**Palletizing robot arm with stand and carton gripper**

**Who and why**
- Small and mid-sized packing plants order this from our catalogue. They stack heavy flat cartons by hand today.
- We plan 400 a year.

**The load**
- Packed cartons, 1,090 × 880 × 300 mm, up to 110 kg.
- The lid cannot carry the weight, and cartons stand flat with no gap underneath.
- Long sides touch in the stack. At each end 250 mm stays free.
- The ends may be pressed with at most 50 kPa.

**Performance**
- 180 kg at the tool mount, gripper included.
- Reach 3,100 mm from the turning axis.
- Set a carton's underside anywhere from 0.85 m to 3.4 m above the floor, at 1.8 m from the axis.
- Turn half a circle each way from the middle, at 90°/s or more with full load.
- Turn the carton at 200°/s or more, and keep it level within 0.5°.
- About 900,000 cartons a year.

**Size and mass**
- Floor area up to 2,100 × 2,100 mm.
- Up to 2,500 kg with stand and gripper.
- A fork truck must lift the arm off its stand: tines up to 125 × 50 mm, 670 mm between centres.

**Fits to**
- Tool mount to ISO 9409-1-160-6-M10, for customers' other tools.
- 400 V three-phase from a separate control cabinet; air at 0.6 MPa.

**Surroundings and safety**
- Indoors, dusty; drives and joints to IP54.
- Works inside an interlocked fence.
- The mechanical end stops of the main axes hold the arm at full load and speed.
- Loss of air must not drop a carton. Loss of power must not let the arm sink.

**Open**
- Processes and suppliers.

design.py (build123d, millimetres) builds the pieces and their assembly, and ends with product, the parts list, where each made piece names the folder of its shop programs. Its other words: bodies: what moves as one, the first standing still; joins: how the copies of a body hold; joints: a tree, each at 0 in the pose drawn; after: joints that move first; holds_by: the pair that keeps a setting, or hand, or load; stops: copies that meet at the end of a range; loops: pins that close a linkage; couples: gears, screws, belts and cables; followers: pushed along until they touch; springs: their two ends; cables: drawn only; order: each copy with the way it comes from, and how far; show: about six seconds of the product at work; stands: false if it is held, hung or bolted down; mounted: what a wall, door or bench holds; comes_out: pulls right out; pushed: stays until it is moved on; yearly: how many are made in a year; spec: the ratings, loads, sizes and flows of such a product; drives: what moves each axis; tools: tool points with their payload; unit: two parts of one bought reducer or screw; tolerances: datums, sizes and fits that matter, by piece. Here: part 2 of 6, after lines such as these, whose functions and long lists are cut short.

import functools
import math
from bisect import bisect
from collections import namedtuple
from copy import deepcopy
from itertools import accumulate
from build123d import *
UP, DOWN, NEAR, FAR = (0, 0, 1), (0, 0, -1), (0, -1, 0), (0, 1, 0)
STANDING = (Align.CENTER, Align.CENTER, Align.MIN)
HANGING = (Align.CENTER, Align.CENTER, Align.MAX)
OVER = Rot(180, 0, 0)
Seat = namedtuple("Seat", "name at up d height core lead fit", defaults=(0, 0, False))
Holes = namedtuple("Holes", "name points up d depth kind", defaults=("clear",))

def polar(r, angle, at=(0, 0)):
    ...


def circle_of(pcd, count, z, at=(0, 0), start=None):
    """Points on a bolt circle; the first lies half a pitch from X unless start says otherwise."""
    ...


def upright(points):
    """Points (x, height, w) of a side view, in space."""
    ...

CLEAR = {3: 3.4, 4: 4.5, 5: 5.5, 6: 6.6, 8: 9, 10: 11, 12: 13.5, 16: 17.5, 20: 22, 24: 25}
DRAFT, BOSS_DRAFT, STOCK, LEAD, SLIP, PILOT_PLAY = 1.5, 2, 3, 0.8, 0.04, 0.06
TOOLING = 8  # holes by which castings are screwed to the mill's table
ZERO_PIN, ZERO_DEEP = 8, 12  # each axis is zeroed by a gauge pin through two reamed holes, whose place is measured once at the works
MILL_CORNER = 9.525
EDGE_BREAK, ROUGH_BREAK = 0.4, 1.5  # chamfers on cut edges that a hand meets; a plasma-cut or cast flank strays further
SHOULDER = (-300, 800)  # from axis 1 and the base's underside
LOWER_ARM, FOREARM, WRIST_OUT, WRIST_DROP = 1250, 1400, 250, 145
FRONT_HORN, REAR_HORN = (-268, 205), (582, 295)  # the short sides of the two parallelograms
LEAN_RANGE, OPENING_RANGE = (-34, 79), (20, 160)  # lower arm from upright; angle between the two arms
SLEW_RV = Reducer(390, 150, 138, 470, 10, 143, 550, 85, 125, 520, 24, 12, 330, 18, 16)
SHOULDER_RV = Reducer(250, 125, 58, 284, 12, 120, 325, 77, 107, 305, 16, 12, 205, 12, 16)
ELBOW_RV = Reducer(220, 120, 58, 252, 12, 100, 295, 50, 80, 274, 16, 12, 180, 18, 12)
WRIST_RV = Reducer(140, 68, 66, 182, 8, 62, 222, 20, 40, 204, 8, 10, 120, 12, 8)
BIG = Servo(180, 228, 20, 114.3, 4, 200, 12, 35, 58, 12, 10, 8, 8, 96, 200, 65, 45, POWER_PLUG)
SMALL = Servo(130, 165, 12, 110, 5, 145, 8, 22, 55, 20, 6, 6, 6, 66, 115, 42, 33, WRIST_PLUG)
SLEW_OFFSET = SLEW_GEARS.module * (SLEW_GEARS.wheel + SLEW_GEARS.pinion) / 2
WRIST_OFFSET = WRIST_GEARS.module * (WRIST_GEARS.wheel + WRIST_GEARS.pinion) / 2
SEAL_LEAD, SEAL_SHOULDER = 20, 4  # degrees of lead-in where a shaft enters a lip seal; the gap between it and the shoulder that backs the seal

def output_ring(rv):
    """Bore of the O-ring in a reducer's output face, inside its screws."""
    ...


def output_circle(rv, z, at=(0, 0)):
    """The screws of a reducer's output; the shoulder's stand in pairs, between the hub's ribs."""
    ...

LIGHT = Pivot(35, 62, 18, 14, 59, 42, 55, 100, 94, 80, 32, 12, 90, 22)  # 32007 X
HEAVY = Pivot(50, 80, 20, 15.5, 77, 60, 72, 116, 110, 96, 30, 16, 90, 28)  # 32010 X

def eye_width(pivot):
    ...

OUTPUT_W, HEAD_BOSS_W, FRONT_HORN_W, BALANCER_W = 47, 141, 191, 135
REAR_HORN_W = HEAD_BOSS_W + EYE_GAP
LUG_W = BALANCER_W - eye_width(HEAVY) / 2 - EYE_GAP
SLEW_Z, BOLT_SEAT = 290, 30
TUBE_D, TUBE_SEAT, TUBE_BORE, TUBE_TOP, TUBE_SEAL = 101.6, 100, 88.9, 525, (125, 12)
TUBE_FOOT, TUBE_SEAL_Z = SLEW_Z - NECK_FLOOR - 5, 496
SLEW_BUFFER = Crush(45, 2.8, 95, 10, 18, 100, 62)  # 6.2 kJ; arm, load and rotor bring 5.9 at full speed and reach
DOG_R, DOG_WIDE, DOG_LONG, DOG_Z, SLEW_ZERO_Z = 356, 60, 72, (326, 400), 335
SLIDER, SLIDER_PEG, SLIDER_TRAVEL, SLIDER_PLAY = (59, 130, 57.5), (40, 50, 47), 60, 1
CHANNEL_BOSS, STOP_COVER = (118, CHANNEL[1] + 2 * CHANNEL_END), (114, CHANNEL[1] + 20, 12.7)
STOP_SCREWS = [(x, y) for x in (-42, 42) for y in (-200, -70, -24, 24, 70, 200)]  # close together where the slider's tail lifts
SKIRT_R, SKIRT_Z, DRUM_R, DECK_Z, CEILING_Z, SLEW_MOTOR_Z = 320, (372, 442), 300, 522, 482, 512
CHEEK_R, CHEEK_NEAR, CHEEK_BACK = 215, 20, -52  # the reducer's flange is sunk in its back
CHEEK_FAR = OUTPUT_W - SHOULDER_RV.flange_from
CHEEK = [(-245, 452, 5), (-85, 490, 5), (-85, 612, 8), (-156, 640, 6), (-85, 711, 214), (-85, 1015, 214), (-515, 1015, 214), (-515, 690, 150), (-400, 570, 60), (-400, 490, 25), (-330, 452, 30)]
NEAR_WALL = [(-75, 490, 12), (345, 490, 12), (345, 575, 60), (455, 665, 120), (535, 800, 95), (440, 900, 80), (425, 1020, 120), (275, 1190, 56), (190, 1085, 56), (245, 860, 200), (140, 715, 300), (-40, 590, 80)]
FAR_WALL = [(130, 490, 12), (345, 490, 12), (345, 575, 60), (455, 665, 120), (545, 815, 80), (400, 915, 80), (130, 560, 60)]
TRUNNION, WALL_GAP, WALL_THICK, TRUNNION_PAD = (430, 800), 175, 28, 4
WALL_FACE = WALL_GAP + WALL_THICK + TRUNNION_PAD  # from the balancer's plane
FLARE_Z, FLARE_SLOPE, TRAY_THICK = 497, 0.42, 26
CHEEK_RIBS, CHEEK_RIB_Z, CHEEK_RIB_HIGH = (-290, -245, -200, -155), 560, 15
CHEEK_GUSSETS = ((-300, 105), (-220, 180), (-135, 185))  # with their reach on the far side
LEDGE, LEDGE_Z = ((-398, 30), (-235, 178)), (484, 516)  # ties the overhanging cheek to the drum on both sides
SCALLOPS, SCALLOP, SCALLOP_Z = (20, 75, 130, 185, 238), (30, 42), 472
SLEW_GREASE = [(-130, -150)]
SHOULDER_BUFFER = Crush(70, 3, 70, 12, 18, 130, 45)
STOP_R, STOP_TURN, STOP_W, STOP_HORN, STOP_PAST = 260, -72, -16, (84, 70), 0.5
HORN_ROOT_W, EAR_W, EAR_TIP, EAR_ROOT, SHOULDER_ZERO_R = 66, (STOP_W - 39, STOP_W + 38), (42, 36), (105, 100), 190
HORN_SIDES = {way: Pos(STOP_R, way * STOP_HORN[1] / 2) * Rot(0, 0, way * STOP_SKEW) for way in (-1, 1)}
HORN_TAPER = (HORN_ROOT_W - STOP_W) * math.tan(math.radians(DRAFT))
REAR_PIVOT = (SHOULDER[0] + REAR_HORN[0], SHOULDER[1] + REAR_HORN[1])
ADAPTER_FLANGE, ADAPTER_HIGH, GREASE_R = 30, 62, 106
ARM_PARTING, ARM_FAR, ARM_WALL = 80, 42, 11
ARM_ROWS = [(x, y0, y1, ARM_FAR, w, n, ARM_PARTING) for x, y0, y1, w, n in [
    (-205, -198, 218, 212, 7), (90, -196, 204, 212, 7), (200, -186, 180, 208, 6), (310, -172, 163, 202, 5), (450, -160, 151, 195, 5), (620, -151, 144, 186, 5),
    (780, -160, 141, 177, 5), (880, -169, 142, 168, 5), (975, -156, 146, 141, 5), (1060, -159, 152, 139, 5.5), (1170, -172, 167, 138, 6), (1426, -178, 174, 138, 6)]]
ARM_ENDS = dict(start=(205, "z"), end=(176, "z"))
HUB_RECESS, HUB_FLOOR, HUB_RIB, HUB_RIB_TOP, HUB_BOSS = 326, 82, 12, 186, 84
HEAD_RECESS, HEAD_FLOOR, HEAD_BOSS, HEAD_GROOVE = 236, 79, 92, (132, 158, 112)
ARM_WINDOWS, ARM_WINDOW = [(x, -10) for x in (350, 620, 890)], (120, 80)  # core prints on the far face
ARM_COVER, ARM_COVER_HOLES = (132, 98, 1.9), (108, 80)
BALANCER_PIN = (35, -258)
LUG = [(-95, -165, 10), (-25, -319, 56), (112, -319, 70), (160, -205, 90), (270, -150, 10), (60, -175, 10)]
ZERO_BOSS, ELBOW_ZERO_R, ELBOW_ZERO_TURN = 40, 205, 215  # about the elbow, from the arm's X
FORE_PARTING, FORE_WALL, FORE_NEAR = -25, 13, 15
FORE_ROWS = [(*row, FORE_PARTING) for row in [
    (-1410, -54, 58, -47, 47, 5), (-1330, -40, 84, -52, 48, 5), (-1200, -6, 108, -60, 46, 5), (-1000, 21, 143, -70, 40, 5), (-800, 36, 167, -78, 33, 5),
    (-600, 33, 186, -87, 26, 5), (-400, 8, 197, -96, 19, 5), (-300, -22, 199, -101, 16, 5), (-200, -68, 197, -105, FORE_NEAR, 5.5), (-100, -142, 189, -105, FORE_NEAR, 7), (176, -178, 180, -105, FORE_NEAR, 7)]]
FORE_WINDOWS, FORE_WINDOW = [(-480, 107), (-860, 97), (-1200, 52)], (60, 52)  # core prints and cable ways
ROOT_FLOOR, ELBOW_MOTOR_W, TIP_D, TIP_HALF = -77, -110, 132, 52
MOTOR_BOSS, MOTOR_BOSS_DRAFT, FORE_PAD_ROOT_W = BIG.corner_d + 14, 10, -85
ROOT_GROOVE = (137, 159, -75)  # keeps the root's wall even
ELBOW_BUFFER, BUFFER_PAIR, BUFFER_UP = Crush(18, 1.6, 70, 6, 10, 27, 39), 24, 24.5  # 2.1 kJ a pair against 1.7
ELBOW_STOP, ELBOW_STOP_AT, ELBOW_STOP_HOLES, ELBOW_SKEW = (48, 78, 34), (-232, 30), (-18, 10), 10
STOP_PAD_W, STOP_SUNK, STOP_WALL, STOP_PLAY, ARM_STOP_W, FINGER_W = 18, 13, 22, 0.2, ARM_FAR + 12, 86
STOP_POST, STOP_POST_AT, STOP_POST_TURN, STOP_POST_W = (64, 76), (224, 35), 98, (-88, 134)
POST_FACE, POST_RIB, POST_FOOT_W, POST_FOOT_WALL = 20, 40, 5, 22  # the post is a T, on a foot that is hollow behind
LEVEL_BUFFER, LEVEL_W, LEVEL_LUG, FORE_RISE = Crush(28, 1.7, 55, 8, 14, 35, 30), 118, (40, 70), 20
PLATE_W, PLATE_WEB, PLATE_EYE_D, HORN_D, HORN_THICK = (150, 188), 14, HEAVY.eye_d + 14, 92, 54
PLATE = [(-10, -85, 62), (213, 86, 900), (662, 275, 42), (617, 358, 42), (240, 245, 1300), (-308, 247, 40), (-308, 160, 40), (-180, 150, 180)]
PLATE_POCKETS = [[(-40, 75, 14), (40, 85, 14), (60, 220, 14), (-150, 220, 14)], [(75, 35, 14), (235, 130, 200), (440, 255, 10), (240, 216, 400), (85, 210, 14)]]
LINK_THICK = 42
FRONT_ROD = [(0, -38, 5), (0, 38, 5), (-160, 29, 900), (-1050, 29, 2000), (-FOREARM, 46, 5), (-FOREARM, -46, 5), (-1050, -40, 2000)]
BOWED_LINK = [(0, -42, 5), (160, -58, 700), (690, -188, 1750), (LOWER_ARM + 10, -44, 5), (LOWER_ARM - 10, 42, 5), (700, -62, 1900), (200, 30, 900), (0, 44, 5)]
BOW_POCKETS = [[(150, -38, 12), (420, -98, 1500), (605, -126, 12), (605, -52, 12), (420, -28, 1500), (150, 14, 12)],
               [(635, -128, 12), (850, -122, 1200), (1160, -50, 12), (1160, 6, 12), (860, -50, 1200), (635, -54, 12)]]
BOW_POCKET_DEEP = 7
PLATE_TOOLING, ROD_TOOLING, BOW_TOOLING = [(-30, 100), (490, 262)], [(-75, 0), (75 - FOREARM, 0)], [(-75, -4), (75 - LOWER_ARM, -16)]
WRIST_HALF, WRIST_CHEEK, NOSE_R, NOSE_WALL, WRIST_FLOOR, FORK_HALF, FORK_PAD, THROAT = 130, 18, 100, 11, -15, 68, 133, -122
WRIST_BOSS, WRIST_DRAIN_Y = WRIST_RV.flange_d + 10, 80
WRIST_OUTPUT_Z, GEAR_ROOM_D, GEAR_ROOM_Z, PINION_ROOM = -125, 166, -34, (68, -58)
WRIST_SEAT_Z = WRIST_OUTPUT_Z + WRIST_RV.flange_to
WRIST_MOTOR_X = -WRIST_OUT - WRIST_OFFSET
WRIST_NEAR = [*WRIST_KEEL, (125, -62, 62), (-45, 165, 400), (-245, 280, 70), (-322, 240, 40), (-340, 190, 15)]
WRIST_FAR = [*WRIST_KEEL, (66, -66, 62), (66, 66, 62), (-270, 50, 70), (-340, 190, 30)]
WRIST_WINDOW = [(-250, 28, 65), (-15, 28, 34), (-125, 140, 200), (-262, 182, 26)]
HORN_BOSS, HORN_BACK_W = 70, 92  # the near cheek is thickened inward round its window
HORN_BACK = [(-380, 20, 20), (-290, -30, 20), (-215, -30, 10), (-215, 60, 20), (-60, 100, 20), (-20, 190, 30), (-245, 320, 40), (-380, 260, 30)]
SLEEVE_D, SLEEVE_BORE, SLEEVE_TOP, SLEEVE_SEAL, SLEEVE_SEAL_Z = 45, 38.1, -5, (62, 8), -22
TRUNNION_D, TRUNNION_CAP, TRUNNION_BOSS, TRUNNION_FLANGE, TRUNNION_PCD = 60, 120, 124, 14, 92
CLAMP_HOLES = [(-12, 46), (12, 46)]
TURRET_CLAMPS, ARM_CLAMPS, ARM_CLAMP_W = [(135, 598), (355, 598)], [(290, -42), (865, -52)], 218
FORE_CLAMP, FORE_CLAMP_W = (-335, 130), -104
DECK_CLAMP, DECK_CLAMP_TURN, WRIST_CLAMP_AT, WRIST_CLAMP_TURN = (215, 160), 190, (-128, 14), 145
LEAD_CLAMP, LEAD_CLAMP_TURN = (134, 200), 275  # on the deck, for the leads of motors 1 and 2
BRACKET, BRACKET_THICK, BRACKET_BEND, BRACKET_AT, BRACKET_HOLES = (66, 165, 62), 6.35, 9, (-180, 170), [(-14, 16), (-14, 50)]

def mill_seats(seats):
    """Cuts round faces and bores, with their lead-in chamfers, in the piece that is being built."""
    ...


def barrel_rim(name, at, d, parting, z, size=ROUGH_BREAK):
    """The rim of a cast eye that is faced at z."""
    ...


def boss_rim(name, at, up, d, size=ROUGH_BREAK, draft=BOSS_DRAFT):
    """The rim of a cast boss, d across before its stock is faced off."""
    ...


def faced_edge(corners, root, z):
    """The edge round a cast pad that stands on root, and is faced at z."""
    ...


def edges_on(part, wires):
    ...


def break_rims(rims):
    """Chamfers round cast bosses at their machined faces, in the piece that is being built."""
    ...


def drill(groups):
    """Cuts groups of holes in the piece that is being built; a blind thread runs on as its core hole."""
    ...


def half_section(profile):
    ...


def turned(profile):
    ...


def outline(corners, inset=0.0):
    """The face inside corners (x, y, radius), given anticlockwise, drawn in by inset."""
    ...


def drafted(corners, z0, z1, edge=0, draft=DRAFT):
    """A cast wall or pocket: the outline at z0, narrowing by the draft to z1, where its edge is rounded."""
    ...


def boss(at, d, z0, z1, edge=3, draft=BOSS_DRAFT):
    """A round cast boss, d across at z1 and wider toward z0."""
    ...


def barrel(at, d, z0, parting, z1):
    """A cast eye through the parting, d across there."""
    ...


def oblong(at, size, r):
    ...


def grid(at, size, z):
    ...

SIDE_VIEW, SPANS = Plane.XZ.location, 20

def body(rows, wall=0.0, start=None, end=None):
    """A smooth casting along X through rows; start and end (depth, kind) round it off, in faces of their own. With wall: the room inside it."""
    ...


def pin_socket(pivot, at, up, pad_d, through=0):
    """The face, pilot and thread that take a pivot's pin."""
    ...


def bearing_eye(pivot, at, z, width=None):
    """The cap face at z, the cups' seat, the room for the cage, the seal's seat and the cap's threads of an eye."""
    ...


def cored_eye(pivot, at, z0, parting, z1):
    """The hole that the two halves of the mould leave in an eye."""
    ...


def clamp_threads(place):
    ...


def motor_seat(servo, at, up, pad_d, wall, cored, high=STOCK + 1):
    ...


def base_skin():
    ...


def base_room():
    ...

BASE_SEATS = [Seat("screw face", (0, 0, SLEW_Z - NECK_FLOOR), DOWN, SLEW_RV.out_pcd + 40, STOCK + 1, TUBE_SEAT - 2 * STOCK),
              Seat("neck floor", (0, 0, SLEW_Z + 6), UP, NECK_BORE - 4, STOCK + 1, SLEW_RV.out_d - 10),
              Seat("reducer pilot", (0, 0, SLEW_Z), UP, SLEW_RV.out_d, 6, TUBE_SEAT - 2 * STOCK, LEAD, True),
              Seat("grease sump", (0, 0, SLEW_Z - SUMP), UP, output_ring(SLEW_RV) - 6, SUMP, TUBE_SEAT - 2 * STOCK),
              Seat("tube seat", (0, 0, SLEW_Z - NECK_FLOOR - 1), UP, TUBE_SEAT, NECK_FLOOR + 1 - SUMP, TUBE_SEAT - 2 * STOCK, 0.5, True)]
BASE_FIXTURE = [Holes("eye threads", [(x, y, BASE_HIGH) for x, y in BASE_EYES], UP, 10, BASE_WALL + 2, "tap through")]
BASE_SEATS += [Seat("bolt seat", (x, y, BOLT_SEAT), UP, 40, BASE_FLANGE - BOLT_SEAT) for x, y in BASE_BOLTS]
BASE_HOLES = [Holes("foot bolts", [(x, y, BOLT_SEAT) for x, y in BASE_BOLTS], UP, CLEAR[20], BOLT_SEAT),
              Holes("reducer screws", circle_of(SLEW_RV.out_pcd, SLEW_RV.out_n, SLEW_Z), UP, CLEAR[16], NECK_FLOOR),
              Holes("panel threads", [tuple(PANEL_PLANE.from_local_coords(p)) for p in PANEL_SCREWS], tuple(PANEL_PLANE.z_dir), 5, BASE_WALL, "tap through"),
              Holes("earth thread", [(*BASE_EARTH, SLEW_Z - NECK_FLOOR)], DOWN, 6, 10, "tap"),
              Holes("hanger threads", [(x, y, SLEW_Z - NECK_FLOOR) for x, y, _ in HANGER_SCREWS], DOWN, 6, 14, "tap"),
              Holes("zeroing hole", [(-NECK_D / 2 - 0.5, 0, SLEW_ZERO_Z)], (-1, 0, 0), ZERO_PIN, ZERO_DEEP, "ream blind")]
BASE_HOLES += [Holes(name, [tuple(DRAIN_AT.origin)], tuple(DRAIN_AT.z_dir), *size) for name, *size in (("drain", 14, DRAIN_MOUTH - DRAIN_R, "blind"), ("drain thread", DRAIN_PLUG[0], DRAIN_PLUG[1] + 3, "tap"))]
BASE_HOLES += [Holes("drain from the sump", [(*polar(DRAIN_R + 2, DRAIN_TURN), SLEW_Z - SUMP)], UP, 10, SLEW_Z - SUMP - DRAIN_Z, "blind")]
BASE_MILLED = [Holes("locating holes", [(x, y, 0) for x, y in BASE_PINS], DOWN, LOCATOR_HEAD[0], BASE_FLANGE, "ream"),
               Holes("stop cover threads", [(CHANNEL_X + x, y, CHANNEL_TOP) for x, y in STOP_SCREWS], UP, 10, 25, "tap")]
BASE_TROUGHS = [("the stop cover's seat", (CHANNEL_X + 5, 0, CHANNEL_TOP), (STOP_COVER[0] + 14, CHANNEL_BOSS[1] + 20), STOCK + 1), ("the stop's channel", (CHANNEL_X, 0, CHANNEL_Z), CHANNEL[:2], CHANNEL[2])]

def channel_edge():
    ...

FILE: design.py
def make_base():
    with BuildPart() as part:
        add(base_skin())
        add(base_room(), mode=Mode.SUBTRACT)
        split(bisect_by=Plane.XY, keep=Keep.TOP)
        mill_seats(BASE_SEATS)
        for _, at, size, deep in BASE_TROUGHS:
            extrude(Pos(*at) * outline(oblong((0, 0), size, MILL_CORNER)), deep, dir=UP, mode=Mode.SUBTRACT)
        chamfer(edges_on(part, [channel_edge()]), EDGE_BREAK)
        drill(BASE_FIXTURE + BASE_HOLES + BASE_MILLED)
    return part.part


SLIDER_HOLES = [Holes("buffer thread", [(0, way[1] * SLIDER[1] / 2, SLIDER[2] / 2)], way, SLEW_BUFFER.m, SLEW_BUFFER.stud + 3, "tap") for way in (NEAR, FAR)]
SLIDER_PLAN, PEG_PLAN = oblong((0, 0), SLIDER[:2], 2), oblong((0, 0), SLIDER_PEG[:2], 3)
STOP_COVER_HOLES = [Holes("screw holes", [(*p, STOP_COVER[2]) for p in STOP_SCREWS], UP, CLEAR[10], STOP_COVER[2], "sunk")]


def make_stop_slider():
    with BuildPart() as part:
        extrude(outline(SLIDER_PLAN), SLIDER[2], dir=UP)
        extrude(outline(PEG_PLAN), SLIDER[2] + SLIDER_PEG[2], dir=UP)
        drill(SLIDER_HOLES)
    return part.part


def stop_cover_flat():
    with BuildSketch() as flat:
        RectangleRounded(*STOP_COVER[:2], 10)
        RectangleRounded(SLIDER_PEG[0] + 3, SLIDER_PEG[1] + 2 * (SLIDER_TRAVEL + SLEW_BUFFER.stroke + 4), 4, mode=Mode.SUBTRACT)
    return flat.sketch


def make_stop_cover():
    return cut_plate(stop_cover_flat(), STOP_COVER[2], STOP_COVER_HOLES, EDGE_BREAK)


# ======== Turret

TURRET_SEAT_Z = SLEW_Z + SLEW_RV.flange_to
WALL_W = BALANCER_W + WALL_GAP + WALL_THICK
TUBE_NECK = TUBE_SEAT + 2 * SEAL_SHOULDER


def flare(rise):
    """All that lies above the cone by which the drum opens into the balancer's tray."""
    return turned([(0, FLARE_Z + rise), (DRUM_R - 6, FLARE_Z + rise), (DRUM_R + 494, FLARE_Z + rise + 500 * FLARE_SLOPE), (DRUM_R + 494, 1400), (0, 1400)])


def stop_ear(way):
    """Drawn about the shoulder, with X through the arm's horn as its buffer touches."""
    (out, tip), (inward, root) = EAR_TIP, EAR_ROOT
    corners = [(x, way * y, r) for x, y, r in ((CHEEK_R - STOP_R - 28, 0, 6), (out, 0, 6), (out, tip, 16), (-inward, root, 6))][::way]
    return HORN_SIDES[way] * Pos(0, way * (SHOULDER_BUFFER.high - HORN_TAPER)) * (drafted(corners, 0, EAR_W[0], 3) + drafted(corners, 0, EAR_W[1], 3))


def turret_ledge(way):
    (front, tip), (back, wide) = LEDGE
    with BuildPart() as part:
        add(SIDE_VIEW * drafted(oblong((front + 110, sum(LEDGE_Z) / 2), (220, LEDGE_Z[1] - LEDGE_Z[0]), 8), 0, way * wide))
        with BuildSketch():
            Polygon((front - 5, 0), (front - 5, -way * tip), (back, -way * wide), (0, -way * wide), (0, 0), align=None)
        extrude(amount=DECK_Z, dir=UP, mode=Mode.INTERSECT)
    return part.part


@functools.cache
def turret_skin():
    deck = oblong((0, DECK_Z - 200), (800, 400), 20)
    far_wall = BALANCER_W - WALL_GAP - WALL_THICK
    with BuildPart() as walls:
        add(SIDE_VIEW * drafted(NEAR_WALL, 0, WALL_W, 3))
        add(SIDE_VIEW * drafted(FAR_WALL, 0, far_wall, 6))
        add(flare(0), mode=Mode.INTERSECT)
    with BuildPart() as part:
        revolve(half_section([(0, SKIRT_Z[0] - 10), (SKIRT_R - 36, SKIRT_Z[0] - 10), (SKIRT_R, SKIRT_Z[0], 3), (SKIRT_R, SKIRT_Z[1], 4), (DRUM_R, SKIRT_Z[1] + 7), (DRUM_R, DECK_Z + 5), (0, DECK_Z + 5)]), Axis.Z)
        add(SIDE_VIEW * (drafted(deck, 0, 400) + drafted(deck, 0, -400)), mode=Mode.INTERSECT)
        for x in SCALLOPS:
            floor = math.sqrt((DRUM_R - 26) ** 2 - (x - SCALLOP[0] / 2) ** 2)
            for side in (-1, 1):
                add(SIDE_VIEW * drafted(oblong((x, SCALLOP_Z), SCALLOP, 9), side * (floor + 50), side * floor, 0, 3), mode=Mode.SUBTRACT)
        add(walls.part)
        add(SIDE_VIEW * drafted(CHEEK, 0, CHEEK_NEAR, 4))
        add(SIDE_VIEW * drafted(CHEEK, 0, CHEEK_BACK, 3))
        for lean, way in zip(LEAN_RANGE, (-1, 1)):
            add(SIDE_VIEW * Pos(*SHOULDER) * Rot(0, 0, 90 + lean + STOP_TURN + way * STOP_PAST) * stop_ear(way))
        dog = oblong((DOG_LONG / 2 - DOG_R, sum(DOG_Z) / 2), (DOG_LONG, DOG_Z[1] - DOG_Z[0]), 4)
        add(SIDE_VIEW * (drafted(dog, 0, DOG_WIDE / 2) + drafted(dog, 0, -DOG_WIDE / 2)))
        for x in CHEEK_RIBS:
            add(SIDE_VIEW * drafted(oblong((x, CHEEK_RIB_Z), (16, 130), 7), 5, CHEEK_NEAR + CHEEK_RIB_HIGH, 3))
        for way in (-1, 1):
            add(turret_ledge(way))
        for x, reach in CHEEK_GUSSETS:
            with BuildSketch(Plane.XZ.offset(CHEEK_BACK + 8)) as root:
                with Locations((x, DECK_Z + 36)):
                    RectangleRounded(28, 130, 8)
            with BuildSketch(Plane.XZ.offset(-reach)) as toe:
                with Locations((x, DECK_Z - 12)):
                    RectangleRounded(18, 20, 8)
            loft([root.sketch, toe.sketch])
        add(SIDE_VIEW * boss(SHOULDER, SHOULDER_RV.flange_d + 20, CHEEK_BACK - 20, CHEEK_FAR - STOCK, 2), mode=Mode.SUBTRACT)
        for side in (-1, 1):
            add(SIDE_VIEW * boss(TRUNNION, TRUNNION_BOSS, BALANCER_W + side * (WALL_FACE - 10), BALANCER_W + side * (WALL_FACE + STOCK), 0))
            add(SIDE_VIEW * boss(SHOULDER, SHOULDER_RV.case_d - 10, side * 40, 0, 0), mode=Mode.SUBTRACT)
    return part.part


@functools.cache
def turret_rooms():
    """The room between the trunnion walls, and the gear room under the deck."""
    reach = [(-80, 480, 12), (600, 480, 12), (600, 900, 60), (330, 1250, 60), (130, 1200, 60), (-80, 640, 60)]
    with BuildPart() as tray:
        add(SIDE_VIEW * drafted(reach, 0, BALANCER_W + WALL_GAP))
        add(SIDE_VIEW * drafted(reach, 0, BALANCER_W - WALL_GAP))
        add(flare(TRAY_THICK), mode=Mode.INTERSECT)
        add(SIDE_VIEW * boss(REAR_PIVOT, 70, BALANCER_W + WALL_GAP + 1, REAR_HORN_W - STOCK, 0), mode=Mode.SUBTRACT)
    skirt, pilot, hole = SLEW_RV.flange_d / 2 + 20, SLEW_RV.case_d / 2 - 4, TUBE_NECK / 2 - STOCK
    gears = turned([(0, SKIRT_Z[0] - 130), (skirt, SKIRT_Z[0] - 45), (skirt, TURRET_SEAT_Z - STOCK, 4), (pilot, TURRET_SEAT_Z - STOCK), (pilot - 1, CEILING_Z - 29), (pilot + 27, CEILING_Z - 29, 6), (pilot + 27, CEILING_Z, 6), (hole, CEILING_Z), (hole, FLARE_Z + TRAY_THICK), (0, FLARE_Z + TRAY_THICK)])
    return tray.part, gears


DECK_CLAMP_AT, LEAD_CLAMP_AT = (Pos(0, 0, DECK_Z) * Rot(-DRAFT, 0, 0) * Pos(*at) * Rot(0, 0, turn) for at, turn in ((DECK_CLAMP, DECK_CLAMP_TURN), (LEAD_CLAMP, LEAD_CLAMP_TURN)))
HORN_SEATS, HORN_HOLES = pin_socket(LIGHT, *upright([(*REAR_PIVOT, REAR_HORN_W)]), FAR, 80)
TURRET_SEATS = [Seat("reducer face", (0, 0, TURRET_SEAT_Z), DOWN, SLEW_RV.flange_d + 6, STOCK + 1, SLEW_RV.case_d - 10),
                Seat("reducer pilot", (0, 0, TURRET_SEAT_Z + 20), DOWN, SLEW_RV.case_d, 20, SLEW_RV.case_d - 10, LEAD, True),
                Seat("tube seal seat", (0, 0, TUBE_SEAL_Z), DOWN, TUBE_SEAL[0], TUBE_SEAL_Z - CEILING_Z, TUBE_NECK - 2 * STOCK, LEAD, True),
                Seat("neck behind the seal", (0, 0, DECK_Z + 2), DOWN, TUBE_NECK, DECK_Z + 2 - TUBE_SEAL_Z, TUBE_NECK - 2 * STOCK),
                *motor_seat(BIG, (0, SLEW_OFFSET, SLEW_MOTOR_Z), UP, BIG.corner_d + 10, SLEW_MOTOR_Z - CEILING_Z + 6, 0, 11),
                Seat("cheek face", *upright([(*SHOULDER, CHEEK_FAR)]), FAR, SHOULDER_RV.flange_d + 14, STOCK + 1, SHOULDER_RV.case_d - 10),
                Seat("cheek bore", *upright([(*SHOULDER, CHEEK_NEAR + 1)]), FAR, SHOULDER_RV.case_d, CHEEK_NEAR + 1 - CHEEK_FAR, SHOULDER_RV.case_d - 10, LEAD, True),
                *HORN_SEATS]
TURRET_PORTS = [Holes("grease ports", [(x, y, DECK_Z) for x, y in SLEW_GREASE], UP, 10, DECK_Z - CEILING_Z, "tap through")]
TURRET_JIGGED = [clamp_threads(DECK_CLAMP_AT), clamp_threads(LEAD_CLAMP_AT), Holes("zeroing hole 1", [(-DOG_R, 0, SLEW_ZERO_Z)], (-1, 0, 0), ZERO_PIN, DOG_R - SKIRT_R + 26, "ream")]
TURRET_HOLES = [Holes("reducer 1 threads", circle_of(SLEW_RV.case_pcd, SLEW_RV.case_n, TURRET_SEAT_Z), DOWN, 12, 23, "tap"),
                Holes("motor 1 threads", circle_of(BIG.pcd, 4, SLEW_MOTOR_Z, (0, SLEW_OFFSET)), UP, 12, 18, "tap"),
                Holes("reducer 2 threads", upright(circle_of(SHOULDER_RV.case_pcd, SHOULDER_RV.case_n, CHEEK_FAR, SHOULDER)), FAR, 12, 24, "tap"),
                Holes("clamp threads", upright([(x + u, z + v, WALL_W) for x, z in TURRET_CLAMPS for u, v in CLAMP_HOLES]), NEAR, 6, 14, "tap"),
                Holes("zeroing hole 2", upright([(*polar(SHOULDER_ZERO_R, 90, SHOULDER), CHEEK_BACK)]), FAR, ZERO_PIN, CHEEK_NEAR - CHEEK_BACK, "ream"), *HORN_HOLES]
TURRET_RIMS = []
for way, sign in ((NEAR, 1), (FAR, -1)):
    TURRET_RIMS += [boss_rim("a trunnion's boss", *upright([(*TRUNNION, BALANCER_W + sign * WALL_FACE)]), way, TRUNNION_BOSS)]
    TURRET_SEATS += [Seat("trunnion face", *upright([(*TRUNNION, BALANCER_W + sign * WALL_FACE)]), way, TRUNNION_CAP + 10, STOCK + 1),
                     Seat("trunnion bore", *upright([(*TRUNNION, BALANCER_W + sign * (WALL_GAP - 1))]), way, TRUNNION_D, WALL_FACE - WALL_GAP + 1, 0, LEAD, True)]
    TURRET_HOLES += [Holes("trunnion threads", upright(circle_of(TRUNNION_PCD, 6, BALANCER_W + sign * WALL_FACE, TRUNNION)), way, 8, 18, "tap")]


def make_turret():
    with BuildPart() as part:
        add(turret_skin())
        for room in turret_rooms():
            add(room, mode=Mode.SUBTRACT)
        mill_seats(TURRET_SEATS)
        break_rims(TURRET_RIMS)
        drill(TURRET_PORTS + TURRET_JIGGED + TURRET_HOLES)
    return part.part


ADAPTER_PARTING = ADAPTER_FLANGE + 2
ADAPTER_WALL = ADAPTER_HIGH - ADAPTER_PARTING


def adapter_skin():
    rim, pilot, hole = SHOULDER_RV.flange_d / 2 + 4, SHOULDER_RV.case_d / 2 - STOCK, BIG.spigot_d / 2 - STOCK
    return turned([(pilot, -STOCK), (rim - 1, -STOCK), (rim, ADAPTER_PARTING), (pilot + 1, ADAPTER_PARTING), (122, ADAPTER_HIGH + STOCK),
                   (hole, ADAPTER_HIGH + STOCK), (hole - 1.5, ADAPTER_PARTING), (118, ADAPTER_PARTING), (128, 21), (129, 11), (pilot - 1, 11)])


ADAPTER_SEATS = [Seat("reducer face", (0, 0, 0), DOWN, SHOULDER_RV.flange_d + 10, STOCK + 1, SHOULDER_RV.case_d - 10),
                 Seat("reducer pilot", (0, 0, 14), DOWN, SHOULDER_RV.case_d, 14, 254, LEAD, True),
                 *motor_seat(BIG, (0, 0, ADAPTER_HIGH), UP, 252, ADAPTER_WALL + 1, BIG.spigot_d - 10)]
ADAPTER_PORTS = [Holes("grease ports", circle_of(2 * GREASE_R, 2, ADAPTER_HIGH, start=0), UP, 10, ADAPTER_WALL, "tap through"),
                 Holes("jacking threads", circle_of(SHOULDER_RV.case_pcd, 4, ADAPTER_PARTING, start=0), UP, 10, ADAPTER_PARTING + STOCK, "tap through")]
ADAPTER_HOLES = [Holes("screw seats", circle_of(SHOULDER_RV.case_pcd, SHOULDER_RV.case_n, ADAPTER_PARTING), UP, 21, 2, "spot"),
                 Holes("flange screws", circle_of(SHOULDER_RV.case_pcd, SHOULDER_RV.case_n, ADAPTER_FLANGE), UP, CLEAR[12], ADAPTER_FLANGE + STOCK),
                 Holes("motor threads", circle_of(BIG.pcd, 4, ADAPTER_HIGH), UP, 12, 18, "tap")]


def make_motor_adapter():
    with BuildPart() as part:
        add(adapter_skin())
        mill_seats(ADAPTER_SEATS)
        drill(ADAPTER_PORTS + ADAPTER_HOLES)
    return part.part


# ======== Lower arm

HEAD = (LOWER_ARM, 0)
PILOT_W = OUTPUT_W - 7
# The faces of the forearm that the buffers meet, along Y, at the two ends of axis 3; and the blocks that carry those buffers.
STOP_SLOPE = Pos(0, ELBOW_STOP[0] / 2 * math.tan(math.radians(ELBOW_SKEW)) - ELBOW_STOP[1] / 2) * Rot(0, 0, ELBOW_SKEW)
SHUT_FACE, OPEN_FACE = Pos(*ELBOW_STOP_AT) * STOP_SLOPE, Rot(0, 0, STOP_POST_TURN) * Pos(*STOP_POST_AT)
ARM_STOPS = [Pos(*HEAD) * Rot(0, 0, -end - way * STOP_PAST) * face * Pos(0, -ELBOW_BUFFER.high - ELBOW_STOP[1] / 2) for end, way, face in zip(OPENING_RANGE, (-1, 1), (SHUT_FACE, OPEN_FACE))]
STOP_POCKET = (ELBOW_STOP[0] + STOP_PLAY, ELBOW_STOP[1] + STOP_PLAY)
FINGER = [(-156, -44, 4), (-60, -66, 60), (38, -57, 24), (38, 49, 20), (-59, 60, 4), (-86, -6, 150)]
ARM_ZERO = polar(ELBOW_ZERO_R, ELBOW_ZERO_TURN, HEAD)


def stop_threads(place, z, up, depth):
    return Holes("stop threads", [tuple((place * Pos(0, y, z)).position) for y in ELBOW_STOP_HOLES], up, 12, depth, "tap through")


ARM_PADS, ARM_PAD_ROOT_W = [oblong((x, y + 28), (54, 72), 15) for x, y in ARM_CLAMPS], ARM_PARTING + 75


@functools.cache
def lower_arm_skin():
    with BuildPart() as recess:
        add(boss((0, 0), HUB_RECESS - 8, 220, HUB_FLOOR + 2, 8))
        add(boss((0, 0), HUB_BOSS, HUB_FLOOR, HUB_RIB_TOP + 6, 4), mode=Mode.SUBTRACT)
        for angle in (0, 60, 120):
            add(Rot(0, 0, angle) * drafted(oblong((0, 0), (HUB_RECESS + 60, HUB_RIB + 5), 7), HUB_FLOOR, HUB_RIB_TOP, 3), mode=Mode.SUBTRACT)
    with BuildPart() as part:
        add(body(ARM_ROWS, **ARM_ENDS))
        add(drafted(LUG, ARM_PARTING + 0.5, ARM_FAR + 7, 5) + drafted(LUG, ARM_PARTING + 0.5, LUG_W - 1))
        add(boss(BALANCER_PIN, 78, ARM_PARTING, LUG_W + STOCK, 0))
        add(recess.part, mode=Mode.SUBTRACT)
        add(boss((0, 0), HUB_BOSS - 36, HUB_RIB_TOP + 10, HUB_FLOOR + 40, 4, 3), mode=Mode.SUBTRACT)
        add(boss(HEAD, HEAD_RECESS - 4, 150, HEAD_FLOOR + 2, 6), mode=Mode.SUBTRACT)
        add(boss(HEAD, HEAD_BOSS, HEAD_FLOOR, HEAD_BOSS_W + STOCK, 0))
        add(boss((0, 0), SHOULDER_RV.out_d + 26, 60, PILOT_W - STOCK, 0))
        add(boss(HEAD, ELBOW_RV.out_d + 26, 60, PILOT_W - STOCK, 0))
        add(boss((0, 0), 56, PILOT_W - STOCK - 1, ARM_PARTING - 1, 6, 3), mode=Mode.SUBTRACT)
        add(boss(HEAD, 56, PILOT_W - STOCK - 1, 66, 6, 3), mode=Mode.SUBTRACT)
        add(boss(HEAD, HEAVY.bore - 2 * STOCK - 3, HEAD_BOSS_W + STOCK + 1, HEAD_BOSS_W - HEAVY.pilot + STOCK, 3), mode=Mode.SUBTRACT)
        for at in ((SHOULDER_ZERO_R, 0), ARM_ZERO):
            add(boss(at, ZERO_BOSS, 50, CHEEK_NEAR + 6))
        horn = [(*tuple((HORN_SIDES[way] * Pos(out * STOP_HORN[0] / 2, 0)).position)[:2], 8) for way, out in ((-1, -1), (-1, 1), (1, 1), (1, -1))]
        add(Rot(0, 0, STOP_TURN) * drafted(horn, HORN_ROOT_W, EAR_W[0], 3))
        add(ARM_STOPS[1] * (drafted(FINGER, ARM_PARTING + 0.5, ARM_STOP_W - STOP_SUNK, 3) + drafted(FINGER, ARM_PARTING + 0.5, FINGER_W, 3)))
        for pad in ARM_PADS:
            add(drafted(pad, ARM_PAD_ROOT_W, ARM_CLAMP_W + STOCK))
    return part.part


@functools.cache
def lower_arm_room():
    with BuildPart() as part:
        add(body(ARM_ROWS[1:-1], ARM_WALL))
        Cylinder(HUB_RECESS / 2 + 17, 600, mode=Mode.SUBTRACT)
        with Locations(HEAD):
            Cylinder(HEAD_GROOVE[1] + 22, 600, mode=Mode.SUBTRACT)
        add(ARM_STOPS[0] * drafted(oblong((-14, -3), (ELBOW_STOP[0] + 52, ELBOW_STOP[1] + 30), 20), ARM_FAR, ARM_STOP_W + STOP_WALL, 4), mode=Mode.SUBTRACT)
        for at in ARM_WINDOWS:
            add(drafted(oblong(at, ARM_WINDOW, 38), ARM_PARTING - 1, ARM_FAR - 60, 0, 3))
    return part.part


def head_groove():
    inner, outer, top = HEAD_GROOVE
    return Pos(*HEAD) * turned([(inner + 3, 10), (outer - 3, 10), (outer, top, 6), (inner, top, 6)])


HEAD_SEATS, HEAD_HOLES = pin_socket(HEAVY, (*HEAD, HEAD_BOSS_W), UP, HEAD_BOSS + 6)
LUG_SEATS, LUG_HOLES = pin_socket(HEAVY, (*BALANCER_PIN, LUG_W), UP, 84, LUG_W - HEAVY.pilot - ARM_FAR)
ARM_SEATS = [Seat("hub face", (0, 0, PILOT_W), DOWN, SHOULDER_RV.out_d + 32, STOCK + 1),
             Seat("hub pilot", (0, 0, OUTPUT_W), DOWN, SHOULDER_RV.out_d, OUTPUT_W - PILOT_W, 0, LEAD, True),
             Seat("head face", (*HEAD, PILOT_W), DOWN, ELBOW_RV.out_d + 32, STOCK + 1),
             Seat("head pilot", (*HEAD, OUTPUT_W), DOWN, ELBOW_RV.out_d, OUTPUT_W - PILOT_W, 0, LEAD, True),
             Seat("grease way", (*HEAD, OUTPUT_W + 3), DOWN, output_ring(ELBOW_RV) - 6, 3),
             *HEAD_SEATS, *LUG_SEATS, *[Seat("clamp pad", (x, y + 28, ARM_CLAMP_W), UP, 88, STOCK + 1) for x, y in ARM_CLAMPS]]
ARM_PORTS = [Holes("hub grease port", [(0, 0, HUB_FLOOR + 40)], UP, 10, HUB_FLOOR + 41 - ARM_PARTING, "tap through"),
             Holes("head grease port", [(LOWER_ARM - 66, 0, HEAD_FLOOR + 2)], UP, 10, HEAD_FLOOR + 2 - OUTPUT_W, "tap through")]

# The recesses drain through holes, by which the casting is also held down
ARM_DRAINS = [Holes("hub drains", circle_of(HUB_RECESS - 30, 6, HUB_FLOOR + 3), UP, TOOLING, HUB_FLOOR + 3 - ARM_FAR),
              Holes("head drains", circle_of(sum(HEAD_GROOVE[:2]), 2, HEAD_BOSS_W, HEAD, 0), UP, TOOLING, HEAD_BOSS_W - HEAD_GROOVE[2])]
ARM_COVER_THREADS = [Holes("cover threads", [p for at in ARM_WINDOWS for p in grid(at, ARM_COVER_HOLES, ARM_FAR - 0.5)], DOWN, 5, ARM_WALL + 2, "tap through")]
ARM_SPOTS = [Holes("hub screw seats", output_circle(SHOULDER_RV, HUB_FLOOR + 2), UP, 27, 2, "spot"),
             Holes("head screw seats", output_circle(ELBOW_RV, HEAD_FLOOR + 2, HEAD), UP, 21, 2, "spot")]
ARM_HOLES = [Holes("hub screws", output_circle(SHOULDER_RV, HUB_FLOOR), UP, CLEAR[16], HUB_FLOOR - OUTPUT_W),
             Holes("head screws", output_circle(ELBOW_RV, HEAD_FLOOR, HEAD), UP, CLEAR[12], HEAD_FLOOR - OUTPUT_W),
             Holes("clamp threads", [(x + u, y + v, ARM_CLAMP_W) for x, y in ARM_CLAMPS for u, v in CLAMP_HOLES], UP, 6, 14, "tap"), *HEAD_HOLES, *LUG_HOLES,
             Holes("zeroing hole 2", [(SHOULDER_ZERO_R, 0, CHEEK_NEAR + 6)], DOWN, ZERO_PIN, ZERO_DEEP, "ream blind"),
             Holes("zeroing hole 3", [(*ARM_ZERO, CHEEK_NEAR + 6)], DOWN, ZERO_PIN, ZERO_DEEP, "ream blind"), *[stop_threads(at, ARM_STOP_W, DOWN, deep) for at, deep in zip(ARM_STOPS, (STOP_WALL, FINGER_W - ARM_STOP_W))]]
HORN_FACES = [Rot(0, 0, STOP_TURN) * at * Pos(0, -way * HORN_TAPER, STOP_W) * Rot(-way * (90 + DRAFT), 0, 0) for way, at in HORN_SIDES.items()]
HORN_THREADS = [Holes("buffer thread", [tuple(at.position)], tuple(Plane(at).z_dir), SHOULDER_BUFFER.m, SHOULDER_BUFFER.stud + 3, "tap") for at in HORN_FACES]


def clamp_pad_edges():
    return [faced_edge(pad, ARM_PAD_ROOT_W, ARM_CLAMP_W) for pad in ARM_PADS]


def make_lower_arm():
    with BuildPart() as part:
        add(lower_arm_skin())
        add(lower_arm_room(), mode=Mode.SUBTRACT)
        add(head_groove(), mode=Mode.SUBTRACT)
        mill_seats(ARM_SEATS)
        for at in ARM_STOPS:
            extrude(at * Pos(0, 0, ARM_STOP_W) * outline(oblong((0, 0), STOP_POCKET, MILL_CORNER)), STOP_SUNK, dir=DOWN, mode=Mode.SUBTRACT)
        chamfer(edges_on(part, clamp_pad_edges()), EDGE_BREAK)
        drill(ARM_DRAINS + ARM_COVER_THREADS + ARM_PORTS + ARM_SPOTS + ARM_HOLES + HORN_THREADS)
    return part.part


STOP_PLAN = oblong((0, 0), ELBOW_STOP[:2], 10)
STOP_TOP = [(x, y + ELBOW_STOP[0] * math.tan(math.radians(ELBOW_SKEW)) * (k == 1), r) for k, (x, y, r) in enumerate(STOP_PLAN)]
STOP_HEAD = 13
ELBOW_STOP_SCREWS = [Holes(name, [(0, y, ELBOW_STOP[2]) for y in ELBOW_STOP_HOLES], UP, *size) for name, *size in (("screw holes", CLEAR[12], ELBOW_STOP[2]), ("counterbores", 20, STOP_HEAD, "spot"))]
BUFFER_THREADS = [Holes("buffer threads", [(side * BUFFER_PAIR / 2, ELBOW_STOP[1] / 2, BUFFER_UP) for side in (-1, 1)], FAR, ELBOW_BUFFER.m, ELBOW_BUFFER.stud + 2, "tap")]


def make_elbow_stop():
    with BuildPart() as part:
        extrude(outline(STOP_PLAN), STOP_SUNK, dir=UP)
        extrude(outline(STOP_TOP), ELBOW_STOP[2], dir=UP)
        drill(ELBOW_STOP_SCREWS + BUFFER_THREADS)
    return part.part


# ======== Forearm

TIP = (-FOREARM, 0)
ROOT_SEAT_W = OUTPUT_W - ELBOW_RV.flange_to
ELBOW_ZERO = polar(ELBOW_ZERO_R, 90 + ELBOW_ZERO_TURN)  # over the lower arm's hole when the two arms stand square
FORE_PAD, FORE_POCKET = oblong((FORE_CLAMP[0] + 28, FORE_CLAMP[1]), (72, 54), 14), oblong(ELBOW_STOP_AT, STOP_POCKET, MILL_CORNER)


@functools.cache
def forearm_skin():
    with BuildPart() as part:
        add(body(FORE_ROWS, end=(176, "z")))
        add(barrel(TIP, TIP_D, -TIP_HALF, FORE_PARTING + 0.5, TIP_HALF + STOCK))
        add(boss((0, 0), MOTOR_BOSS, -90, ELBOW_MOTOR_W - STOCK, 0, MOTOR_BOSS_DRAFT))
        add(drafted(oblong(ELBOW_STOP_AT, (ELBOW_STOP[0] + 16, ELBOW_STOP[1] + 24), 16), FORE_NEAR - 10, STOP_PAD_W))
        add(drafted(FORE_PAD, FORE_PAD_ROOT_W, FORE_CLAMP_W - STOCK))
        ear, (wide, long), (back, top) = oblong((ELBOW_ZERO_R - 14, 0), (60, 32), 15), STOP_POST, STOP_POST_W
        add(Rot(0, 0, 90 + ELBOW_ZERO_TURN) * (drafted(ear, FORE_PARTING + 0.5, FORE_NEAR - 1) + drafted(ear, FORE_PARTING + 0.5, FORE_PARTING - 4)))
        foot = [(-wide + 2, -26, 6), (wide / 2 + 4, -6, 14), (wide / 2 + 4, long + 6, 14), (-wide - 40, long + 20, 6)]
        hollow = drafted(oblong((-16, long / 2), (wide + 6, long + 16 - 2 * POST_FOOT_WALL), 12), back - 1, FORE_PARTING - 0.5, 4, 2)
        add(OPEN_FACE * (drafted(foot, FORE_PARTING + 0.5, POST_FOOT_W, 3) + drafted(foot, FORE_PARTING + 0.5, back, 3) - hollow))
        taper = (BUFFER_UP + STOP_SUNK) * math.tan(math.radians(DRAFT))
        tee = [(wide / 2, -taper, 7), (wide / 2, POST_FACE, 7), (POST_RIB / 2, POST_FACE + 8, 7), (POST_RIB / 2, long, 7)]
        add(OPEN_FACE * drafted(tee + [(-x, y, r) for x, y, r in reversed(tee)], 0, top, 2))
        inner, outer, floor = ROOT_GROOVE
        add(turned([(inner - 3, -120), (outer + 3, -120), (outer, floor, 4), (inner, floor, 4)]), mode=Mode.SUBTRACT)
        add(cored_eye(HEAVY, TIP, -TIP_HALF - 1, FORE_PARTING, TIP_HALF + STOCK + 1), mode=Mode.SUBTRACT)
    return part.part


@functools.cache
def forearm_room():
    with BuildPart() as part:
        add(body(FORE_ROWS[1:-1], FORE_WALL))
        Cylinder(ELBOW_RV.flange_d / 2 + 26, 600, mode=Mode.SUBTRACT)
        Box(260, 300, 600, align=(Align.CENTER, Align.MAX, Align.CENTER), mode=Mode.SUBTRACT)
        add(drafted(oblong((ELBOW_STOP_AT[0] + 20, ELBOW_STOP_AT[1] - 4), (ELBOW_STOP[0] + 64, ELBOW_STOP[1] + 32), 16), FORE_NEAR, STOP_PAD_W - STOP_SUNK - STOP_WALL, 6), mode=Mode.SUBTRACT)
        for at in FORE_WINDOWS:
            add(drafted(oblong(at, FORE_WINDOW, 24), FORE_PARTING - 5, -150, 0, 2))
    return part.part


def elbow_gear_room():
    flange, pilot, hole = ELBOW_RV.flange_d / 2 + 6, ELBOW_RV.case_d / 2 - STOCK, BIG.spigot_d / 2 - STOCK
    return turned([(0, -150), (hole - 2, -150), (hole, ROOT_FLOOR), (pilot - 2, ROOT_FLOOR, 5), (pilot, ROOT_SEAT_W + STOCK), (flange + 1, ROOT_SEAT_W + STOCK), (flange - 1, 50), (0, 50)])


TIP_SEATS, TIP_HOLES = bearing_eye(HEAVY, TIP, TIP_HALF, 2 * TIP_HALF)
FORE_SEATS = [Seat("reducer face", (0, 0, ROOT_SEAT_W), UP, ELBOW_RV.flange_d + 5, STOCK + 1, ELBOW_RV.case_d - 10),
              Seat("reducer pilot", (0, 0, ROOT_SEAT_W - 22), UP, ELBOW_RV.case_d, 22, ELBOW_RV.case_d - 10, LEAD, True),
              *TIP_SEATS, Seat("the seal's mouth", (*TIP, 1 - TIP_HALF), DOWN, HEAVY.seal_d, 1, HEAVY.seal_d, EDGE_BREAK),
              *motor_seat(BIG, (0, 0, ELBOW_MOTOR_W), DOWN, BIG.corner_d + 22, ROOT_FLOOR - ELBOW_MOTOR_W + 1, BIG.spigot_d - 12),
              Seat("clamp pad", (FORE_CLAMP[0] + 28, FORE_CLAMP[1], FORE_CLAMP_W), DOWN, 88, STOCK + 1)]
FORE_RIMS = [barrel_rim("the wrist's eye", TIP, TIP_D, FORE_PARTING, TIP_HALF),
             boss_rim("the motor's face", (0, 0, ELBOW_MOTOR_W), DOWN, MOTOR_BOSS, draft=MOTOR_BOSS_DRAFT)]
FORE_TOOLING = [Holes("tooling holes", circle_of(sum(ROOT_GROOVE[:2]) - 2, 4, ROOT_GROOVE[2], start=0), DOWN, TOOLING, ROOT_SEAT_W + STOCK - ROOT_GROOVE[2])]
FORE_PORTS = [Holes("grease ports", circle_of(2 * GREASE_R, 2, ELBOW_MOTOR_W, start=0), DOWN, 10, ROOT_FLOOR - ELBOW_MOTOR_W, "tap through")]
FORE_HOLES = [Holes("reducer threads", circle_of(ELBOW_RV.case_pcd, ELBOW_RV.case_n, ROOT_SEAT_W), UP, 12, 28, "tap"),
              Holes("motor threads", circle_of(BIG.pcd, 4, ELBOW_MOTOR_W), DOWN, 12, 21, "tap"),
              stop_threads(Pos(*ELBOW_STOP_AT), STOP_PAD_W - STOP_SUNK, UP, STOP_WALL),
              Holes("clamp threads", [(FORE_CLAMP[0] + v, FORE_CLAMP[1] + u, FORE_CLAMP_W) for u, v in CLAMP_HOLES], DOWN, 6, 20, "tap through"), *TIP_HOLES,
              Holes("zeroing hole", [(*ELBOW_ZERO, FORE_NEAR - 1)], UP, ZERO_PIN, FORE_NEAR + 3 - FORE_PARTING, "ream")]


def forearm_edges():
    """The edges round the clamp's pad and the stop's pocket."""
    return faced_edge(FORE_PAD, FORE_PAD_ROOT_W, FORE_CLAMP_W), (Pos(0, 0, STOP_PAD_W) * outline(FORE_POCKET)).outer_wire()


def make_forearm():
    with BuildPart() as part:
        add(forearm_skin())
        add(forearm_room(), mode=Mode.SUBTRACT)
        add(elbow_gear_room(), mode=Mode.SUBTRACT)
        mill_seats(FORE_SEATS)
        extrude(Pos(0, 0, STOP_PAD_W) * outline(FORE_POCKET), STOP_SUNK, dir=DOWN, mode=Mode.SUBTRACT)
        break_rims(FORE_RIMS)
        chamfer(edges_on(part, forearm_edges()), EDGE_BREAK)
        drill(FORE_TOOLING + FORE_PORTS + FORE_HOLES)
    return part.part


# ======== Elbow plate and levelling links

PLATE_PARTING = PLATE_W[1] - PLATE_WEB + 1
PLATE_CAP_W = REAR_HORN_W + eye_width(HEAVY)
LEVEL_LUG_AT = Rot(0, 0, -FORE_RISE - STOP_PAST) * OPEN_FACE * Pos(0, -LEVEL_BUFFER.high)
LEVEL_FACE = LEVEL_LUG_AT * Pos(0, 0, LEVEL_W) * Rot(-90 - DRAFT, 0, 0)


@functools.cache
def elbow_plate_skin():
    with BuildPart() as part:
        add(drafted(PLATE, PLATE_PARTING, PLATE_W[1], 7))
        add(drafted(PLATE, PLATE_PARTING, PLATE_W[0], 4))
        for pocket in PLATE_POCKETS:
            add(drafted(pocket, PLATE_W[0] - 1, PLATE_W[1] - PLATE_WEB, 5, 3), mode=Mode.SUBTRACT)
        taper = (PLATE_PARTING - LEVEL_W) * math.tan(math.radians(DRAFT))
        add(LEVEL_LUG_AT * drafted(oblong((0, taper - LEVEL_LUG[1] / 2), LEVEL_LUG, 5), PLATE_PARTING, LEVEL_W - LEVEL_BUFFER.d / 2 - 4, 2))
        add(barrel((0, 0), PLATE_EYE_D, REAR_HORN_W, PLATE_PARTING, PLATE_CAP_W + STOCK))
        add(barrel(FRONT_HORN, HORN_D, FRONT_HORN_W - HORN_THICK, PLATE_PARTING, FRONT_HORN_W + STOCK))
        add(barrel(REAR_HORN, HORN_D, REAR_HORN_W - STOCK, PLATE_PARTING, REAR_HORN_W + HORN_THICK))
        add(cored_eye(HEAVY, (0, 0), REAR_HORN_W - 1, PLATE_PARTING, PLATE_CAP_W + STOCK + 1), mode=Mode.SUBTRACT)
    return part.part


PLATE_FEATURES = [bearing_eye(HEAVY, (0, 0), PLATE_CAP_W), pin_socket(LIGHT, (*FRONT_HORN, FRONT_HORN_W), UP, HORN_D + 4, HORN_THICK - LIGHT.pilot),
                  pin_socket(LIGHT, (*REAR_HORN, REAR_HORN_W), DOWN, HORN_D + 4, HORN_THICK - LIGHT.pilot)]
PLATE_SEATS = [s for seats, _ in PLATE_FEATURES for s in seats]
PLATE_RIMS = [barrel_rim("the eye", (0, 0), PLATE_EYE_D, PLATE_PARTING, PLATE_CAP_W)]
PLATE_RIMS += [barrel_rim("a horn", at, HORN_D, PLATE_PARTING, z, EDGE_BREAK) for at, z in ((FRONT_HORN, FRONT_HORN_W), (REAR_HORN, REAR_HORN_W))]
PLATE_HOLES = [h for _, holes in PLATE_FEATURES for h in holes] + [Holes("bracket threads", [(BRACKET_AT[0] + u, BRACKET_AT[1] + v, PLATE_W[0]) for u, v in BRACKET_HOLES], DOWN, 6, 18, "tap")]
LEVEL_THREAD = [Holes("buffer thread", [tuple(LEVEL_FACE.position)], tuple(Plane(LEVEL_FACE).z_dir), LEVEL_BUFFER.m, LEVEL_BUFFER.stud + 3, "tap")]
PLATE_FIXTURE = [Holes("tooling holes", [(*at, PLATE_W[1]) for at in PLATE_TOOLING], UP, TOOLING, PLATE_W[1] - PLATE_W[0], "sunk")]


def make_elbow_plate():
    with BuildPart() as part:
        add(elbow_plate_skin())
        mill_seats(PLATE_SEATS)
        break_rims(PLATE_RIMS)
        drill(PLATE_FIXTURE + PLATE_HOLES + LEVEL_THREAD)
    return part.part


EYE_HALF = eye_width(LIGHT) / 2
ROD_EYES, BOW_EYES = [(0, 0), (-FOREARM, 0)], [(0, 0), (-LOWER_ARM, 0)]
ROD_FIXTURE, BOW_FIXTURE = ([Holes("tooling holes", [(*at, LINK_THICK / 2) for at in places], UP, TOOLING, LINK_THICK)] for places in (ROD_TOOLING, BOW_TOOLING))


def turned_over(corners):
    return [(-x, y, r) for x, y, r in reversed(corners)]


def link_skin(shank, eyes, pockets=()):
    with BuildPart() as part:
        for side in (-1, 1):
            add(drafted(shank, 0, side * LINK_THICK / 2, 4))
            for pocket in pockets:
                add(drafted(pocket, side * (LINK_THICK / 2 + 1), side * (LINK_THICK / 2 - BOW_POCKET_DEEP), 4, 10), mode=Mode.SUBTRACT)
        for at in eyes:
            add(barrel(at, LIGHT.eye_d, -EYE_HALF, 0, EYE_HALF + STOCK))
            add(cored_eye(LIGHT, at, -EYE_HALF - 1, 0, EYE_HALF + STOCK + 1), mode=Mode.SUBTRACT)
    return part.part


def front_rod_skin():
    return link_skin(FRONT_ROD, ROD_EYES)


def bowed_link_skin():
    """Its caps face the far side, so it is drawn turned over."""
    return link_skin(turned_over(BOWED_LINK), BOW_EYES, [turned_over(p) for p in BOW_POCKETS])


def link_rims(eyes):
    return [barrel_rim("an eye", at, LIGHT.eye_d, 0, EYE_HALF) for at in eyes]


def link(skin, eyes, fixture):
    with BuildPart() as part:
        add(skin)
        drill(fixture)
        for at in eyes:
            seats, holes = bearing_eye(LIGHT, at, EYE_HALF)
            mill_seats(seats)
            drill(holes)
        break_rims(link_rims(eyes))
    return part.part


def make_front_rod():
    return link(front_rod_skin(), ROD_EYES, ROD_FIXTURE)


def make_bowed_link():
    return link(bowed_link_skin(), BOW_EYES, BOW_FIXTURE)


# ======== Wrist housing

TOOL_AXIS, WRIST_PILOT_Z, SLEEVE_NECK = (-WRIST_OUT, 0), WRIST_SEAT_Z + 23, SLEEVE_D + 2 * SEAL_SHOULDER


def wrist_plan(nose, half, z):
    """Seen from above: round the motor's nose, past the reducer, and straight back to the fork."""
    angle = 90 + math.degrees(math.asin((half - nose) / WRIST_OFFSET))
    a, b, c = polar(nose, angle, (WRIST_MOTOR_X, 0)), polar(half, angle, TOOL_AXIS), (-WRIST_OUT, half)
    with BuildSketch(Plane.XY.offset(z)) as sketch:
        with BuildLine():
            Line(a, b)
            RadiusArc(b, c, half)
            Polyline(c, (200, half), (200, 0))
            mirror(about=Plane.XZ)
            ThreePointArc(a, (WRIST_MOTOR_X - nose, 0), (a[0], -a[1]))
        make_face()
    return sketch.sketch


@functools.cache
def wrist_skin():
    with BuildPart() as part:
        add(SIDE_VIEW * drafted(WRIST_NEAR, 0, WRIST_HALF, 8))
        add(SIDE_VIEW * drafted(WRIST_FAR, 0, -WRIST_HALF, 8))
        extrude(wrist_plan(NOSE_R, WRIST_HALF + 1, -200), 600, dir=UP, mode=Mode.INTERSECT)
        with Locations((*TOOL_AXIS, WRIST_SEAT_Z - STOCK - 4)):
            Cylinder(WRIST_BOSS / 2, 30, align=STANDING)
        for side in (-1, 1):
            with Locations(Pos(*TOOL_AXIS, WRIST_SEAT_Z - STOCK - 2.5) * Rot(side * DRAFT, 0, 0)):
                Box(300, 300, 20, align=HANGING, mode=Mode.SUBTRACT)
            add(SIDE_VIEW * boss((0, 0), HEAVY.cap_d, side * (WRIST_HALF - 12), side * (FORK_PAD + STOCK), 0))
        add(SIDE_VIEW * drafted(WRIST_WINDOW, WRIST_HALF + 1, HORN_BACK_W - 4, 0, 4), mode=Mode.SUBTRACT)
        add(SIDE_VIEW * boss(FRONT_HORN, HORN_BOSS, HORN_BACK_W + 2, FRONT_HORN_W + STOCK, 0))
        add(SIDE_VIEW * boss(FRONT_HORN, LIGHT.bore - 2 * STOCK - 3, FRONT_HORN_W + STOCK + 1, FRONT_HORN_W - LIGHT.pilot + STOCK, 3), mode=Mode.SUBTRACT)
    return part.part


@functools.cache
def wrist_room():
    reach, half = [(-500, -140, 20), (130, -140, 40), (130, 130, 60), (-220, 340, 80), (-500, 280, 20)], WRIST_HALF - WRIST_CHEEK
    with BuildPart() as part:
        extrude(wrist_plan(NOSE_R - NOSE_WALL, half, WRIST_FLOOR), 400, dir=UP)
        with Locations((THROAT, 0, 0)):
            Box(300, 2 * half, 200, align=(Align.MIN, Align.CENTER, Align.MAX))
        add(SIDE_VIEW * (drafted(reach, 0, WRIST_HALF) + drafted(reach, 0, -WRIST_HALF)), mode=Mode.INTERSECT)
        with Locations((-WRIST_OUT - SLEEVE_SEAL[0] / 2 - 6, 0, STOCK)):
            Box(200, 300, 60, align=(Align.MAX, Align.CENTER, Align.MAX), mode=Mode.SUBTRACT)
        for side in (-1, 1):
            add(SIDE_VIEW * boss((0, 0), HEAVY.cap_d, side * (half + 1), side * FORK_HALF), mode=Mode.SUBTRACT)
        add(SIDE_VIEW * drafted(HORN_BACK, half + 1, HORN_BACK_W), mode=Mode.SUBTRACT)
        add(SIDE_VIEW * boss(FRONT_HORN, 30, HORN_BACK_W - 1, HORN_BACK_W + 31, 5, 3))
        pilot, gears, sleeve, pin = (d / 2 - STOCK for d in (WRIST_RV.case_d, GEAR_ROOM_D, SLEEVE_NECK, HEAVY.ring_d))
        add(Pos(*TOOL_AXIS) * turned([(0, -150), (pilot, -130), (pilot, WRIST_PILOT_Z - STOCK), (gears, WRIST_PILOT_Z - STOCK), (gears, GEAR_ROOM_Z - STOCK), (sleeve, GEAR_ROOM_Z - STOCK), (sleeve, 20), (0, 20)]))
        add(boss((WRIST_MOTOR_X, 0), PINION_ROOM[0] - 2 * STOCK - 2, 20, PINION_ROOM[1] + STOCK, 3, 1))
        add(Pos(WRIST_MOTOR_X, 0) * turned([(0, -54), (SMALL.pcd / 2, -54, 6), (SMALL.pcd / 2, -32, 3), (0, -32)]))
        add(SIDE_VIEW * barrel((0, 0), 2 * pin + 2, -FORK_PAD - 35, 0, FORK_PAD + 35))
    return part.part


WRIST_PIN_SEATS, WRIST_PIN_HOLES = pin_socket(LIGHT, *upright([(*FRONT_HORN, FRONT_HORN_W)]), NEAR, HORN_BOSS + 10)
WRIST_CLAMP_PLACE = SIDE_VIEW * Pos(*WRIST_CLAMP_AT, -WRIST_HALF) * Rot(0, 0, WRIST_CLAMP_TURN + 180) * OVER
WRIST_SEATS = [Seat("reducer face", (*TOOL_AXIS, WRIST_SEAT_Z), DOWN, WRIST_RV.flange_d + 14, STOCK + 4, WRIST_RV.case_d - 8),
               Seat("reducer pilot", (*TOOL_AXIS, WRIST_PILOT_Z), DOWN, WRIST_RV.case_d, WRIST_PILOT_Z - WRIST_SEAT_Z, GEAR_ROOM_D - 8, LEAD, True),
               Seat("gear room", (*TOOL_AXIS, GEAR_ROOM_Z), DOWN, GEAR_ROOM_D, GEAR_ROOM_Z - WRIST_PILOT_Z, SLEEVE_SEAL[0] - 8),
               Seat("sleeve seal seat", (*TOOL_AXIS, SLEEVE_SEAL_Z), DOWN, SLEEVE_SEAL[0], SLEEVE_SEAL_Z - GEAR_ROOM_Z, SLEEVE_NECK - 8, LEAD, True),
               Seat("neck behind the seal", (*TOOL_AXIS, WRIST_FLOOR + 1), DOWN, SLEEVE_NECK, WRIST_FLOOR + 1 - SLEEVE_SEAL_Z, SLEEVE_NECK - 8),
               Seat("pinion room", (WRIST_MOTOR_X, 0, PINION_ROOM[1]), UP, PINION_ROOM[0], STOCK - PINION_ROOM[1]),
               Seat("room for the pinion's screw", (WRIST_MOTOR_X, 0, PINION_ROOM[1] - 9), UP, 36, 9),
               *motor_seat(SMALL, (WRIST_MOTOR_X, 0, 0), UP, SMALL.corner_d + 5, SMALL.spigot + 2, PINION_ROOM[0]), *WRIST_PIN_SEATS]
